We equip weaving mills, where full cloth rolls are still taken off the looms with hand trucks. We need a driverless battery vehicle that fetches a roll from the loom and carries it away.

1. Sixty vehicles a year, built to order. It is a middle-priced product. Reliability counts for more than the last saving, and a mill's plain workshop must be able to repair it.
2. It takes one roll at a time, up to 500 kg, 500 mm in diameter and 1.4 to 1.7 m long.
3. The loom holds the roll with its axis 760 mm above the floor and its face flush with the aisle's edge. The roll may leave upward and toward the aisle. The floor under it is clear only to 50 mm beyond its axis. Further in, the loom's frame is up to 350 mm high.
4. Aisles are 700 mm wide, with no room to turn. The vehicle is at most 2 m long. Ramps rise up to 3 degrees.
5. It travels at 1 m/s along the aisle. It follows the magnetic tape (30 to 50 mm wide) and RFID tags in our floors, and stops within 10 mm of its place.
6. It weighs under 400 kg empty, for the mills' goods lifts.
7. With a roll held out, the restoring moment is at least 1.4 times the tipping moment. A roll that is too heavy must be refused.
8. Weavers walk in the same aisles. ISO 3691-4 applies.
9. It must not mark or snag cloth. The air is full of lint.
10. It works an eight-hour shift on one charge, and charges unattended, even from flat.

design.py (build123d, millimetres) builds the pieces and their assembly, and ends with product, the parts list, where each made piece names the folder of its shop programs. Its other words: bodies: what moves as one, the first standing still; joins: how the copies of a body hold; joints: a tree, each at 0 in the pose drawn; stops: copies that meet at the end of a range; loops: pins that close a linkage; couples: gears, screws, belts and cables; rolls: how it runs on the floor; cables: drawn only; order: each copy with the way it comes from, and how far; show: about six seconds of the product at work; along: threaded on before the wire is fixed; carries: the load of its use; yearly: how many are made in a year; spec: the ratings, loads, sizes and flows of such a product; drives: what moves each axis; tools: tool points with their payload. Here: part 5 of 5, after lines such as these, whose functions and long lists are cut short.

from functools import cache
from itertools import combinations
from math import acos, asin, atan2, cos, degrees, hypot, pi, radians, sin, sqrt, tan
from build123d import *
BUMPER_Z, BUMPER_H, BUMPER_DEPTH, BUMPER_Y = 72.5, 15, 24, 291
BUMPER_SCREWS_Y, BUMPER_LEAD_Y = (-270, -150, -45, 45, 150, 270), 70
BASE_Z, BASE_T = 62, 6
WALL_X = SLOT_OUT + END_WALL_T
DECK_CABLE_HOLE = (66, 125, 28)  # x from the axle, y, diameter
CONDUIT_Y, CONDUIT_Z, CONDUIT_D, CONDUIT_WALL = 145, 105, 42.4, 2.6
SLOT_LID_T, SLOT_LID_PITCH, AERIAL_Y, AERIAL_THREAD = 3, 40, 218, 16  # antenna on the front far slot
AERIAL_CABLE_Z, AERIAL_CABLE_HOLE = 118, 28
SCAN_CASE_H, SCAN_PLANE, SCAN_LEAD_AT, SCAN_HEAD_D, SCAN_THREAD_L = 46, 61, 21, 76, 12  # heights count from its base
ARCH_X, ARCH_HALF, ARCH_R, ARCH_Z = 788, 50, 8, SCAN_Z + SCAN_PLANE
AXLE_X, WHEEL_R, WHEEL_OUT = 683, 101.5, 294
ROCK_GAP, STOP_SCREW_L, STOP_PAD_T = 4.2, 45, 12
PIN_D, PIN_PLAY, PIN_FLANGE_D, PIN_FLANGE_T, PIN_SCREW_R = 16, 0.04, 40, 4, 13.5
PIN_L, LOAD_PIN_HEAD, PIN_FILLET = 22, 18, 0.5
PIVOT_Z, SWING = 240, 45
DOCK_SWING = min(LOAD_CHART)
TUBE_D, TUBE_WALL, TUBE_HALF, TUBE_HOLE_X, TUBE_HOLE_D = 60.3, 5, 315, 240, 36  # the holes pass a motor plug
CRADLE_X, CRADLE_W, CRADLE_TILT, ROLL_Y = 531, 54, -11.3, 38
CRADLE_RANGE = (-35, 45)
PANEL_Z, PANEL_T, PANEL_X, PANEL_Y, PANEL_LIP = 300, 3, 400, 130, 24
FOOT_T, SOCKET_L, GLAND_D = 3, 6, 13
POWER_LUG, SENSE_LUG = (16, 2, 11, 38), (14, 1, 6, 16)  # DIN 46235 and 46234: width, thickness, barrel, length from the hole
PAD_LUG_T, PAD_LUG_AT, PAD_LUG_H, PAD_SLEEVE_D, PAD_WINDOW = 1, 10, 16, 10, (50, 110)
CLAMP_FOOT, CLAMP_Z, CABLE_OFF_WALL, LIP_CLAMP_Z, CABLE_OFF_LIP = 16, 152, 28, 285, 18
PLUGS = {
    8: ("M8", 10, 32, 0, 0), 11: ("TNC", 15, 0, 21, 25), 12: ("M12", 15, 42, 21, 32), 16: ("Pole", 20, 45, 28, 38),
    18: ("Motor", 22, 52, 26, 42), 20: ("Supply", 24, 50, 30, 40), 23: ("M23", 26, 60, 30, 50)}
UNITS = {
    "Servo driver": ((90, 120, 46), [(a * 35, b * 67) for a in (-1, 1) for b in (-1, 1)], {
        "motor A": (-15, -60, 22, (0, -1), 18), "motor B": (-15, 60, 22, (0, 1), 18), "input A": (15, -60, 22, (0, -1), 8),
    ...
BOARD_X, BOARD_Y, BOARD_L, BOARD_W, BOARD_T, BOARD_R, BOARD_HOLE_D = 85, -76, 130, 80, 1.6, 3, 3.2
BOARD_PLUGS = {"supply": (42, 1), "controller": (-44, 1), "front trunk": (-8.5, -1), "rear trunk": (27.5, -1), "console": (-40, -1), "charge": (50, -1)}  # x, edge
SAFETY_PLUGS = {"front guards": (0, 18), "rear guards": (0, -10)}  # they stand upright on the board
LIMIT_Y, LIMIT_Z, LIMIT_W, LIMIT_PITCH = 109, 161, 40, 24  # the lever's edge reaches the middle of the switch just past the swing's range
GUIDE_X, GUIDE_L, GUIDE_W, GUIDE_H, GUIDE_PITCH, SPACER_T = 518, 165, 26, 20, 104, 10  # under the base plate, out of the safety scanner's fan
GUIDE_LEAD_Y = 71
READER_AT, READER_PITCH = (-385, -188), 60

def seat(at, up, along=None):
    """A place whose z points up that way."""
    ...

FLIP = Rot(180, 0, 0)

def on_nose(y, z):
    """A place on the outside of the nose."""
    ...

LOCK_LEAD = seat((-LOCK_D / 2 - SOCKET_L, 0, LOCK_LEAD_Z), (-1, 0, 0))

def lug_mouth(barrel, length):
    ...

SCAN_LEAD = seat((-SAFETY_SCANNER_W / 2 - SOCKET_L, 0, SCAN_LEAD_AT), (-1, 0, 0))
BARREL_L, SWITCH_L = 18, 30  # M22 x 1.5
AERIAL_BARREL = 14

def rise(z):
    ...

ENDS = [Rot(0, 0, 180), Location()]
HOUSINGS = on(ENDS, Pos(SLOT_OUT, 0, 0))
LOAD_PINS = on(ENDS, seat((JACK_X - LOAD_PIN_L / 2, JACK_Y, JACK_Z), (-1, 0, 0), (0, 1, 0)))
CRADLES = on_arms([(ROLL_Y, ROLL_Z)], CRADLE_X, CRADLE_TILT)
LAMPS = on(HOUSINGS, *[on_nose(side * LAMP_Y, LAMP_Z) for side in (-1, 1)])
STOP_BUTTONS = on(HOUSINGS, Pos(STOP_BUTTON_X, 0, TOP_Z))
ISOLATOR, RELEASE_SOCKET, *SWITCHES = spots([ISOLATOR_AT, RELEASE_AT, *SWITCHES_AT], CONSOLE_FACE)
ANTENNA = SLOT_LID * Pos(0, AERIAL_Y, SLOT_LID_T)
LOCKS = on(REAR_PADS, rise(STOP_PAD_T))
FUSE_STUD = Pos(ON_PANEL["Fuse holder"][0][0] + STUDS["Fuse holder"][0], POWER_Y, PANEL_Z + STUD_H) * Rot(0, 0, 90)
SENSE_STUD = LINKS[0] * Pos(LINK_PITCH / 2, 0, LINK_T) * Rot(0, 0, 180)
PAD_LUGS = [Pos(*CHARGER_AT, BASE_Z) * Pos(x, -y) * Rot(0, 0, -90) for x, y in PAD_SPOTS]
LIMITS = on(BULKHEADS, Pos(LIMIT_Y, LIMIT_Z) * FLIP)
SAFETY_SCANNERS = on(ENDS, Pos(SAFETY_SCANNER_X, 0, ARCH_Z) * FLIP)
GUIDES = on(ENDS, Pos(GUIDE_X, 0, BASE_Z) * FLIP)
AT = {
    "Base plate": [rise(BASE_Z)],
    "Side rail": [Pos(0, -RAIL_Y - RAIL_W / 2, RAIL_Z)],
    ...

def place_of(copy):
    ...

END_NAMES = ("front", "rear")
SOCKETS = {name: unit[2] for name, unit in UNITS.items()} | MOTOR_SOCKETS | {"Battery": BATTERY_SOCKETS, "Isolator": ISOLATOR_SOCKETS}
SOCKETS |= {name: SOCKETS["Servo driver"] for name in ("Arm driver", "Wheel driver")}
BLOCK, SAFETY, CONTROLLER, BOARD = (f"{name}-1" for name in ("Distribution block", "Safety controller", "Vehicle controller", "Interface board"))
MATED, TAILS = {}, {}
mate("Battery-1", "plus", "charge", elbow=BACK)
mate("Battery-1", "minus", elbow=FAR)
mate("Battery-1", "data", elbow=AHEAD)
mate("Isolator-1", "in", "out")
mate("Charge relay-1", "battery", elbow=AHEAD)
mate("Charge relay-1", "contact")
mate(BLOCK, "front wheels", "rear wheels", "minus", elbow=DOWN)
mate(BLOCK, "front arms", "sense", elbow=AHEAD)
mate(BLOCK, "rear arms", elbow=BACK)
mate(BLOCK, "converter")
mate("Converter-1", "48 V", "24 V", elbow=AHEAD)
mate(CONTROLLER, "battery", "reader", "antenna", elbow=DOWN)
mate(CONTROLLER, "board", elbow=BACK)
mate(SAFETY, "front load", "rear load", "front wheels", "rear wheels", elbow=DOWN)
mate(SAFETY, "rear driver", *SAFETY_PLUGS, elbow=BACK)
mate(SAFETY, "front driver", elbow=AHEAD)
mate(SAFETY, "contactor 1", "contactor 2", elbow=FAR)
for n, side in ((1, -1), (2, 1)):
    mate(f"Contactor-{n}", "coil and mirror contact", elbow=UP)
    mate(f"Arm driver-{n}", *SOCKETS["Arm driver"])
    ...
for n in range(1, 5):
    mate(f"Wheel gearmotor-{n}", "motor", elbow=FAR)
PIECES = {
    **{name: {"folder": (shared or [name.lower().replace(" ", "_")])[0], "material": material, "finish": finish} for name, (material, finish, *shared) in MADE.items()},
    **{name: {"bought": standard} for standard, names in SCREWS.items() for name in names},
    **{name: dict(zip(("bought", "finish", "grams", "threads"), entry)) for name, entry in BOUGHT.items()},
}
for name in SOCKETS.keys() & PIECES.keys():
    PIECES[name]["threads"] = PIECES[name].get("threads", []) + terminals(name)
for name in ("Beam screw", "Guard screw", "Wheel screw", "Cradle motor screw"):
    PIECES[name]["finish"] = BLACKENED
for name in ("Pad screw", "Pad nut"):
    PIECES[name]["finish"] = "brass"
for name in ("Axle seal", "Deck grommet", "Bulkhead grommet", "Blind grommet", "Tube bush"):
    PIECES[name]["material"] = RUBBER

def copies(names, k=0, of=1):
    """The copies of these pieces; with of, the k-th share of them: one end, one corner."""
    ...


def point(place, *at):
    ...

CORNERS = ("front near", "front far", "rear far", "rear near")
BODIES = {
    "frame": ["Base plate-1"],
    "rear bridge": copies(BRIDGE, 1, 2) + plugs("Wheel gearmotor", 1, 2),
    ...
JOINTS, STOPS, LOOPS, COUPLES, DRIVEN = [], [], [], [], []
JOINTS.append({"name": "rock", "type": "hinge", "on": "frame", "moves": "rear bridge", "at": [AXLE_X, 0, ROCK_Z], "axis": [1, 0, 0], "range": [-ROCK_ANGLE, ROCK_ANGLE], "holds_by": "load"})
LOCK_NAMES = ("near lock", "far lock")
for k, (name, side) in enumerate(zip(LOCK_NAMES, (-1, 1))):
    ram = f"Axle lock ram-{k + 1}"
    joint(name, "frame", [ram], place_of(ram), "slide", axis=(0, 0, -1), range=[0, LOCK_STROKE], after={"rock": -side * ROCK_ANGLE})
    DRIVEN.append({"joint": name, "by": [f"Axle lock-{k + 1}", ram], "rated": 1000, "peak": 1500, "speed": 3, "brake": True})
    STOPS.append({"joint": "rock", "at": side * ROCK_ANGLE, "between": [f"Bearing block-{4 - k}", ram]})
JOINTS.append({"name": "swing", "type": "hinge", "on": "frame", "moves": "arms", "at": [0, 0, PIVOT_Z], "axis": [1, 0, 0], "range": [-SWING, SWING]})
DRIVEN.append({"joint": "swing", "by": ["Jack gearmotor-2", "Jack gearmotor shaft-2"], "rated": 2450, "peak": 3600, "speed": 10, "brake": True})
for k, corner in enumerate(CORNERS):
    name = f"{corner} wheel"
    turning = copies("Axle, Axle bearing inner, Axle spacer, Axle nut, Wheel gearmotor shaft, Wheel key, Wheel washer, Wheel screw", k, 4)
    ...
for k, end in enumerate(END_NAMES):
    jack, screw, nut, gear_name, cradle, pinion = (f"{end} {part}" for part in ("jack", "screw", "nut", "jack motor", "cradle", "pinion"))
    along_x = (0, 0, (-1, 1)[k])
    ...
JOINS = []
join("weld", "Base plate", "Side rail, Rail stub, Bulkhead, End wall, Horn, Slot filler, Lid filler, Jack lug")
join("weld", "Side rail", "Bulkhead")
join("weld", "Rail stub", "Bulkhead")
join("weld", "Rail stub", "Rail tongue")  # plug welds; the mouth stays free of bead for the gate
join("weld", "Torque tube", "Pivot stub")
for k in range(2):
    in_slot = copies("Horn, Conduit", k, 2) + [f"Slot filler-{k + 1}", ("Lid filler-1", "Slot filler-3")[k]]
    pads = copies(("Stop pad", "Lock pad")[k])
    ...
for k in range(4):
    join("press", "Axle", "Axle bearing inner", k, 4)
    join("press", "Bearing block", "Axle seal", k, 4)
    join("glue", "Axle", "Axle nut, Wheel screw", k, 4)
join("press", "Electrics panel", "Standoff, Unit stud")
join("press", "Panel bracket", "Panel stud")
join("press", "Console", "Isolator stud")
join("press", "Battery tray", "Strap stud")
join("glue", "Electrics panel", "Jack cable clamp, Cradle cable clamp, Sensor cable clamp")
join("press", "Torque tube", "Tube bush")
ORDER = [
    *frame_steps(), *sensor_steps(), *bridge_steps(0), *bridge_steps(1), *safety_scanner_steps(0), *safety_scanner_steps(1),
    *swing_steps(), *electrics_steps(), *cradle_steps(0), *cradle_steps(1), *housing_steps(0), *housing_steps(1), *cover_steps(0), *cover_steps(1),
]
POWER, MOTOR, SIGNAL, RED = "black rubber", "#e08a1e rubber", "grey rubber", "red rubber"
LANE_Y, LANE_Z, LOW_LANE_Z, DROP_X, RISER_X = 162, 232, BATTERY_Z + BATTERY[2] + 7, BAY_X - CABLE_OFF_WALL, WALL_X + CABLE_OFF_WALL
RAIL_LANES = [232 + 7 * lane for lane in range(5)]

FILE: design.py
# Rails
#   48 V, 125 A: battery with its 150 A fuse - isolator on the console - 125 A fuse - two 150 A contactors in series - distribution block, 25 mm2.
#   48 V, 2 x 63 A: a fused way of the block to each wheel driver, two cores of 10 mm2. 48 V, 2 x 32 A: to each arm driver, two cores of 4 mm2.
#     The converter's way (5 A) and the pre-charge are fed ahead of the contactors, by the sense lead. Wheels and arms never run together.
#   48 V, 30 A: floor pads - charge relay with its 40 A fuse - the battery's charge port, 6 mm2. The dock feeds the relay's coil, between pilot and minus pad,
#     so a flat battery charges too, and the pads are dead off the dock. The pack's protection board ends the charge.
#   24 V, 6 A: converter - interface board - vehicle controller, safety controller and, by one trunk each, both junction boxes. The board makes its own 3.3 V.
#     The key switch turns the converter on, at "run" only; otherwise the vehicle draws 0.2 W.
# Motors; one hybrid cable each for phases, brake and encoder
#   Wheels, 10 A and 30 A peak: channels A and B of the wheel driver on their end wall. Jacks, 10 A and 15 A peak: channel A of that end's arm driver.
#   Cradles, 5 A and 10 A peak: channel B of the arm driver, through torque tube, stub and arm. Each driver switches its own brakes.
#   Each driver has its own cable to the safety controller, with CAN, both safe-torque-off lines and the tracks of both encoders.
#   Axle locks, 2 x 0.6 A: an output of the safety controller - rear trunk - junction box. It is live only while the vehicle stands, with the arms empty or home.
#   Brake release, 2 A: hand-held 24 V supply with a hold-to-run button - release socket - two contacts of the key switch, closed at "tow" only - trunks - an input
#     of each wheel driver. Both of its poles float, so no single short lifts a brake; the safety controller tests both, and stops on a voltage or a leak to ground.
# Sensors
#   Load pins: safety controller. Limit switches and roll sensors: inputs A and B of the arm drivers.
#   Obstacle scanner, bumper, stop button and both lamps: sensor box in the housing - one lead with a service loop of 600 - junction box.
#   Swing encoder and safety scanner, 0.3 A: junction box - trunk of 19 cores - interface board. Guide sensor: the far input of that end's wheel driver.
#   Battery data, RFID reader and antenna: vehicle controller. Console and the charge relay's auxiliary contact: interface board. There are no fans.
# Stop circuit
#   At each end the stop button and the bumper lie in series on two pulsed lines to the safety controller, through latched plugs. The locks' contacts lie in series on two more.
#     This leaves two of the rear trunk's 19 cores for choosing the safety scanner's field.
#   Each safety scanner has two lines as well, its OSSD outputs, and two back that choose its field. The obstacle scanner in the recess only slows the vehicle beforehand, over CAN.
#   The controller drops both contactor coils, the locks' supply and both safe-torque-off lines of all drivers; the brakes close. It resets from the console,
#   only when both contactors' mirror contacts have closed; the arms then come home, or set the roll down, while the button is held.
#   After a stop by a safety scanner alone, the vehicle starts again when the field has been clear for 2 s.
# Limits that the safety controller holds, from the four wheel encoders, both swing encoders, both load pins and the locks' contacts
#   Over 0.1 m/s only while the leading safety scanner's field is clear: 660 wide, from the bumper to 1700 ahead of it, at a resolution of 50 (ISO 3691-4).
#     At a ramp's foot the field is 600 long, and the speed 0.5 m/s at most.
#     The field is muted only to dock or turn, at 0.1 m/s at most, where the bumper stops the vehicle.
#   1 m/s only lengthwise, with the arms home. Sideways and turning 0.1 m/s, laden or empty, since nothing watches the flanks; a full roll tips at a stop from 0.8.
#   With the arms out the wheels turn only empty, at 0.1 m/s, and within DOCK_SWING. With a roll out they stand braked, with their torque off.
#   The cradles close and the arms lift only with the bridge locked. A lift beyond the load chart is stopped, and only setting down is then allowed.
#   The arms swing at 5 degrees a second, with the lamps flashing, and stop when the jacks' force strays from the weighed one by 400 N at the beam.
# Limits that the other controllers hold
#   Vehicle controller: 0.5 m/s at a ramp's foot, by the floor's tags. If it fails to slow, the long field meets the ramp and stops the vehicle.
#   Arm drivers: the cradles close with little more torque than they need empty.
CABLES = []


def lead(place, length):
    """The start of a cable: it leaves this place straight for that length."""
    return [place.position, (place * rise(length)).position]


def plug(copy, socket, length):
    return lead(TAILS[copy, socket], length)


def gland(copy, socket, length):
    x, y, z, direction, _ = SOCKETS[copy.rpartition("-")[0]][socket]
    return lead(place_of(copy) * seat((x, y, z), Vector(direction)) * rise(SOCKET_L), length)


def off_board(socket, length):
    """A cable from an edge of the board; the first 10 of its length are the plug."""
    x, edge = BOARD_PLUGS[socket]
    return lead(place_of(BOARD) * seat((x, edge * BOARD_W / 2, BOARD_T + 4), (0, edge, 0)), length)


def cable(diameter, finish, *stretches):
    """Each stretch is a body and the corners that are tied to it; between two stretches the cable hangs free."""
    through = []
    for body, *corners in stretches:
        corners = [Vector(corner) for corner in corners]
        ways = [(b - a).normalized() for a, b in zip(corners, corners[1:])]
        points = [(corners[0], ways[0])]
        for corner, before, after in zip(corners[1:], ways, ways[1:]):
            reach = 3.2 * diameter * tan(radians(before.get_angle(after) / 2))
            points += [(corner - before * reach, before), (corner + after * reach, after)]
        through += [[body, [round(v, 1) + 0 for v in at], [round(v, 3) + 0 for v in along]] for at, along in [*points, (corners[-1], ways[-1])]]
    CABLES.append({"d": diameter, "finish": finish, "through": through})


def wire(diameter, finish, start, *corners):
    """A cable on the frame, from a lead over corners to the last lead."""
    cable(diameter, finish, ("frame", *start, *corners[:-1], *reversed(corners[-1])))


# Power
IN_CONDUIT, UPPER_Z, LOWER_Z = CONDUIT_Y + 12, CONDUIT_Z + 5.5, CONDUIT_Z - 5.5  # two more lanes beside the middle one
wire(
    10, RED, plug("Battery-1", "plus", 70), (345, 222, 186), (415, 160, 184), (415, IN_CONDUIT, LOWER_Z), (572, IN_CONDUIT, LOWER_Z),
    (571, 168, 240), (645, 117, 250), plug("Isolator-1", "in", 33))
wire(
    10, RED, plug("Isolator-1", "out", 33), (650, 117, 282), (612, 132, 264), (560, 166, 254), (560, IN_CONDUIT, UPPER_Z), (428, IN_CONDUIT, UPPER_Z), (428, 162, 198),
    (300, 170, 217), (-170, 165, 217), (-250, 141, 217), (-250, 141, 335), lead(FUSE_STUD * lug_mouth(*POWER_LUG[2:]), 42))
wire(10, POWER, plug("Battery-1", "minus", 34), plug(BLOCK, "minus", 20)[:1])
wire(11, POWER, plug("Battery-1", "charge", 20), plug("Charge relay-1", "battery", 20))
for (socket, diameter, finish, height), lug in zip((("minus", 7, POWER, 24), ("pilot", 4, SIGNAL, 13), ("plus", 7, RED, 24)), PAD_LUGS):
    wire(diameter, finish, gland("Charge relay-1", socket, 2 * diameter), lead(lug * Pos(0, PAD_LUG_AT, PAD_LUG_H), height))
wire(5, RED, lead(SENSE_STUD * lug_mouth(*SENSE_LUG[2:]), 54), (45, 8, 361), plug(BLOCK, "sense", 16))
wire(5, POWER, plug("Converter-1", "48 V", 18), plug(BLOCK, "converter", 20))
wire(5, POWER, off_board("supply", 27), plug("Converter-1", "24 V", 12))
wire(8, POWER, plug(BLOCK, "front arms", 220), plug("Arm driver-1", "supply", 30))
wire(8, POWER, plug(BLOCK, "rear arms", 10), plug("Arm driver-2", "supply", 10))

# Signals on the panel
for socket, at in SAFETY_PLUGS.items():
    wire(10, SIGNAL, lead(place_of(BOARD) * Pos(*at, BOARD_T + 10), 57.4), plug(SAFETY, socket, 20))
wire(5, SIGNAL, off_board("controller", 27), (-100, -9, 313), plug(CONTROLLER, "board", 12))
wire(5, SIGNAL, plug(SAFETY, "front driver", 90), plug("Arm driver-1", "bus", 12))
wire(5, SIGNAL, plug(SAFETY, "rear driver", 190), plug("Arm driver-2", "bus", 12))
for n in (1, 2):
    wire(4, SIGNAL, plug(SAFETY, f"contactor {n}", 12), plug(f"Contactor-{n}", "coil and mirror contact", 13))
wire(5, SIGNAL, plug("Battery-1", "data", 12), plug(CONTROLLER, "battery", 66))
wire(5, SIGNAL, lead(Pos(*READER_AT, BASE_Z), 90), (-250, -180, 205), plug(CONTROLLER, "reader", 72))
OFF_LOAD_PINS = [lead(pin * rise(PIN_FLANGE_T + LOAD_PIN_HEAD), 28) for pin in LOAD_PINS]
wire(5, SIGNAL, OFF_LOAD_PINS[1], (292, -228, LOW_LANE_Z), (200, -141, LOW_LANE_Z), plug(SAFETY, "rear load", 80))


def to_far_side(start, y):
    """From a lead off the panel's near edge, under the panel and over the torque tube on to the battery."""
    return [(start[1].X, *corner) for corner in ((start[1].Y, 258), (-60, 258), (-35, 284), (35, 284), (y, LOW_LANE_Z))]


def to_front(start, lane):
    """On from there, side by side, and along the rail, clear of the front jack."""
    inner = 92 + 7 * lane
    return [*to_far_side(start, inner), (-222 + 5 * lane, inner, LOW_LANE_Z), (-250 + 5 * lane, RAIL_LANES[lane], LOW_LANE_Z)]


start = plug(CONTROLLER, "antenna", 5)
wire(3, SIGNAL, start[:1], *to_front(start, 0), (-446, RAIL_LANES[0], LOW_LANE_Z), (-446, AERIAL_Y, AERIAL_CABLE_Z), lead(ANTENNA * rise(-AERIAL_BARREL) * FLIP, 31))
start = plug(SAFETY, "front load", 5)
wire(5, SIGNAL, start[:1], *to_front(start, 1), (-292, RAIL_LANES[1], LOW_LANE_Z), OFF_LOAD_PINS[0])
start = off_board("charge", 26)
wire(4, SIGNAL, start, *to_far_side(start, 110), (230, 180, LOW_LANE_Z), (300, 180, 175), plug("Charge relay-1", "contact", 30))

# Console; its cable ends on the key switch, where the leads of reset button and release socket join it
KEY_BACK, start = SWITCHES[0] * rise(-SWITCH_L) * FLIP, off_board("console", 36)
wire(
    7, SIGNAL, start, (start[1].X, -145, 250), (170, -145, 250), (330, -176, 240), (436, -159, 216), (436, -IN_CONDUIT, UPPER_Z), (560, -IN_CONDUIT, UPPER_Z),
    (562, -160, 150), (569, -110, 175), (569, -80, 228), (690, -80, 222), (722, -75, 240), lead(KEY_BACK * Pos(0, -5), 24))
wire(4, SIGNAL, lead(KEY_BACK * Pos(5, 5), 15), lead(SWITCHES[1] * rise(-SWITCH_L) * FLIP, 15))
wire(4, SIGNAL, lead(KEY_BACK * Pos(-5, 5), 15), lead(RELEASE_SOCKET * rise(-AERIAL_BARREL) * FLIP, 31))

for k, end in enumerate(END_NAMES):
    side = (-1, 1)[k]
    here = lambda *corners: [(ENDS[k] * Pos(*corner)).position for corner in corners]
    arm_driver, wheel_driver, box, sensors = (f"{name}-{k + 1}" for name in ("Arm driver", "Wheel driver", "Junction box", "Sensor box"))
    inner, outer = "AB"[::-side]

    # Power runs along the far side and signals along the near one, down to the conduits and up again behind the end wall
    def under_slot(y):
        return here((DROP_X - 70, y * LANE_Y, LANE_Z), (DROP_X, y * CONDUIT_Y, LANE_Z), (DROP_X, y * CONDUIT_Y, CONDUIT_Z))

    start = plug(BLOCK, f"{end} wheels", 42)
    behind_wall = here((RISER_X, side * CONDUIT_Y, CONDUIT_Z), (RISER_X, side * CONDUIT_Y, 270))
    wire(13, POWER, start, (start[1].X + side * 65, LANE_Y, LANE_Z), *under_slot(side), *behind_wall, plug(wheel_driver, "supply", 8))
    start = off_board(f"{end} trunk", 43)
    wire(10, SIGNAL, start, (start[1].X, -LANE_Y, LANE_Z), *under_slot(-side), *here((WALL_X + 14, -side * CONDUIT_Y, CONDUIT_Z)), plug(box, "trunk", 8))
    start = plug(SAFETY, f"{end} wheels", 70)
    beside_trunk = here((300, side * -176, 218), (424, side * -168, 208), (424, side * -IN_CONDUIT, LOWER_Z), (570, side * -IN_CONDUIT, LOWER_Z), (570, side * -68, 170))
    wire(6, SIGNAL, start, (start[1].X + side * 50, -176, 218), *beside_trunk, plug(wheel_driver, "bus", 36))

    # Jack, cradle and their sensors; the arm's cables enter the torque tube in a loop
    off_lip = PANEL_Y + CABLE_OFF_LIP - UNITS["Servo driver"][0][1] / 2
    start = plug(arm_driver, "motor A", off_lip - PLUGS[18][2])
    cable(8, MOTOR, ("frame", *start, start[1] - Vector(0, 0, 45)), (f"{end} jack", *reversed(plug(f"Jack gearmotor-{k + 1}", "motor", 4))))
    for diameter, finish, socket, thread_d, y, z, top in (
        (7, MOTOR, "motor B", 18, 4, -4, here((510, 4, 330), (503, 36, 420), (503, 36, 484), (268, 36, 484)) + plug(f"Cradle gearmotor-{k + 1}", "motor", 30)[::-1]),
        (4, SIGNAL, "input B", 8, -4, 5, here((510, -4, 330), (502.5, -45, 420), (502.5, -45, 512)) + lead(AT["Roll sensor"][k] * FLIP, 14)[::-1]),
    ):
        start = plug(arm_driver, socket, off_lip - PLUGS[thread_d][2])
        in_shaft = here((TUBE_HOLE_X, 42, PIVOT_Z + z), (TUBE_HOLE_X, y, PIVOT_Z + z), (510, y, PIVOT_Z))
        cable(diameter, finish, ("frame", *start, start[1] - Vector(0, 0, 60)), ("arms", *in_shaft, *top))
    wire(4, SIGNAL, lead(LIMITS[k] * seat((0, -LIMIT_W / 2, LIMIT_W / 2), (0, -1, 0)), 14), *here((445, 128, 215), (425, 132, 322), (410, -112, 322)), plug(arm_driver, "input A", 20))

    # Under the hood
    for socket, y in (("motor A", 1), ("motor B", -1)):
        down = plug(f"Wheel gearmotor-{2 * k + 1 + (y < 0)}", "motor", 41.5)
        cable(8, MOTOR, ("frame", *plug(wheel_driver, socket, 8)), (("frame", "rear bridge")[k], down[1] - Vector(side * 28, 0), *reversed(down)))
    wire(4, SIGNAL, lead(AT["Encoder"][k] * rise(22), 64), plug(box, f"{inner}2", 18))
    wire(4, SIGNAL, plug(wheel_driver, f"input {'AB'[k]}", 12), *here((622, side * -108, 368)), plug(box, f"{inner}3", 18))

    # The guide sensor's lead rises behind the end wall, tied to the wheel driver's supply cable
    start = lead(GUIDES[k] * seat((GUIDE_W / 2, -side * GUIDE_LEAD_Y, SPACER_T + GUIDE_H / 4), (1, 0, 0)), 23)
    riser = here(*[(RISER_X, side * (CONDUIT_Y - 9), z) for z in (170, 220)], (WALL_X + 8, side * 106, 275))
    wire(4, SIGNAL, start, *riser, plug(wheel_driver, f"input {'BA'[k]}", 14))

    # The housing's lead and the safety scanner's come up through the deck, each on its own side; the service loop lies over the arch
    def over_deck(y):
        hole = here((AXLE_X + DECK_CABLE_HOLE[0] + 4, y * DECK_CABLE_HOLE[1], 150), (AXLE_X + DECK_CABLE_HOLE[0], y * DECK_CABLE_HOLE[1], 236))
        if y == -side:
            return [*hole, *here((650, y * DECK_CABLE_HOLE[1], 236)), plug(box, f"{outer}1", 12)]
        return [*hole, *here((AXLE_X + DECK_CABLE_HOLE[0] - 12, -y * 112, 236)), plug(box, f"{inner}1", 12)]

    over_arch = [(805, -105, 80), *[(ARCH_X + 4, y * (ARCH_HALF + 2), ARCH_Z + BASE_T + 5) for y in (-1, 1)], (805, 105, 80)]
    wire(7, SIGNAL, gland(sensors, "lead", 29), *here((805, -140, 80), *over_arch, (805, 150, 80), (770, 150, 112), (770, -DECK_CABLE_HOLE[1], 112)), *over_deck(-1))
    wire(5, SIGNAL, lead(SAFETY_SCANNERS[k] * SCAN_LEAD, 16), *here((753, DECK_CABLE_HOLE[1], ARCH_Z - SCAN_LEAD_AT)), *over_deck(1))

    # In the housing; the stop button's lead is tied along the mask
    wire(4, SIGNAL, plug(sensors, "stop button", 16), *here((791, -155, 150), (791, -150, 236), (735, -100, 330), (700, -55, 355)), lead(STOP_BUTTONS[k] * rise(-2 * BARREL_L) * FLIP, 27))
    wire(4, SIGNAL, lead(AT["Scanner"][k] * FLIP, 19), plug(sensors, "scanner", 10)[:1])
    wire(4, SIGNAL, lead(HOUSINGS[k] * on_nose(BUMPER_LEAD_Y, BUMPER_Z) * FLIP, 42), plug(sensors, "bumper", 103))
    for socket, y, reach in (("lamp A", -1, 22), ("lamp B", 1, 190)):
        wire(4, SIGNAL, plug(sensors, socket, reach), lead(LAMPS[2 * k + (y > 0)] * rise(-BARREL_L) * FLIP, 18))

wire(4, SIGNAL, plug("Junction box-2", "A2", 10), lead(LOCKS[0] * LOCK_LEAD, 10))
wire(4, SIGNAL, plug("Junction box-2", "A3", 34), lead(LOCKS[1] * LOCK_LEAD, 22))


def cradles(angle):
    return {f"{end} cradle": angle for end in END_NAMES}


def locks(travel):
    return {name: travel for name in LOCK_NAMES}


product = {
    "name": "Cloth roll doffing AGV",
    "yearly": 60,
    "pieces": PIECES,
    "bodies": BODIES,
    "joins": JOINS,
    "joints": JOINTS,
    "stops": STOPS,
    "loops": LOOPS,
    "couples": COUPLES,
    "drives": DRIVEN,
    "tools": [{"on": f"Cradle liner-{2 * k + 1}", "at": point(CRADLES[k], 0, 0, CRADLE_W / 2), "payload_kg": 250} for k in range(2)],
    "rolls": {"along": [1, 0, 0], "wheels": [[f"{corner} wheel", *copies("Wheel roller", k, 4)] for k, corner in enumerate(CORNERS)]},
    "cables": CABLES,
    "order": ORDER,
    "carries": [{"on": copies("Cradle liner"), "newtons": 4905}],
    # Swings the empty cradles out and open, and moves in under the roll. It locks its axle, and the cradles close about the roll's axis.
    # The arms lift the roll out and bring it home on the braked cradles; then it frees the axle and drives off.
    "show": [
        {"move": {"swing": -DOCK_SWING, **cradles(CRADLE_RANGE[0])}, "seconds": 1.2},
        {"move": {"roll": 500}, "seconds": 1.2},
        {"move": locks(ROCK_GAP), "seconds": 0.3},
        {"move": cradles(-CRADLE_TILT), "seconds": 1.1},
        {"move": {"swing": 0}, "seconds": 1.2},
        {"move": locks(0), "seconds": 0.3},
        {"move": {"roll": 0}, "seconds": 1.1},
    ],
    "spec": {"size": [1768, 604, None], "grams": 345000, "volts": 48, "watts": 2800},
}
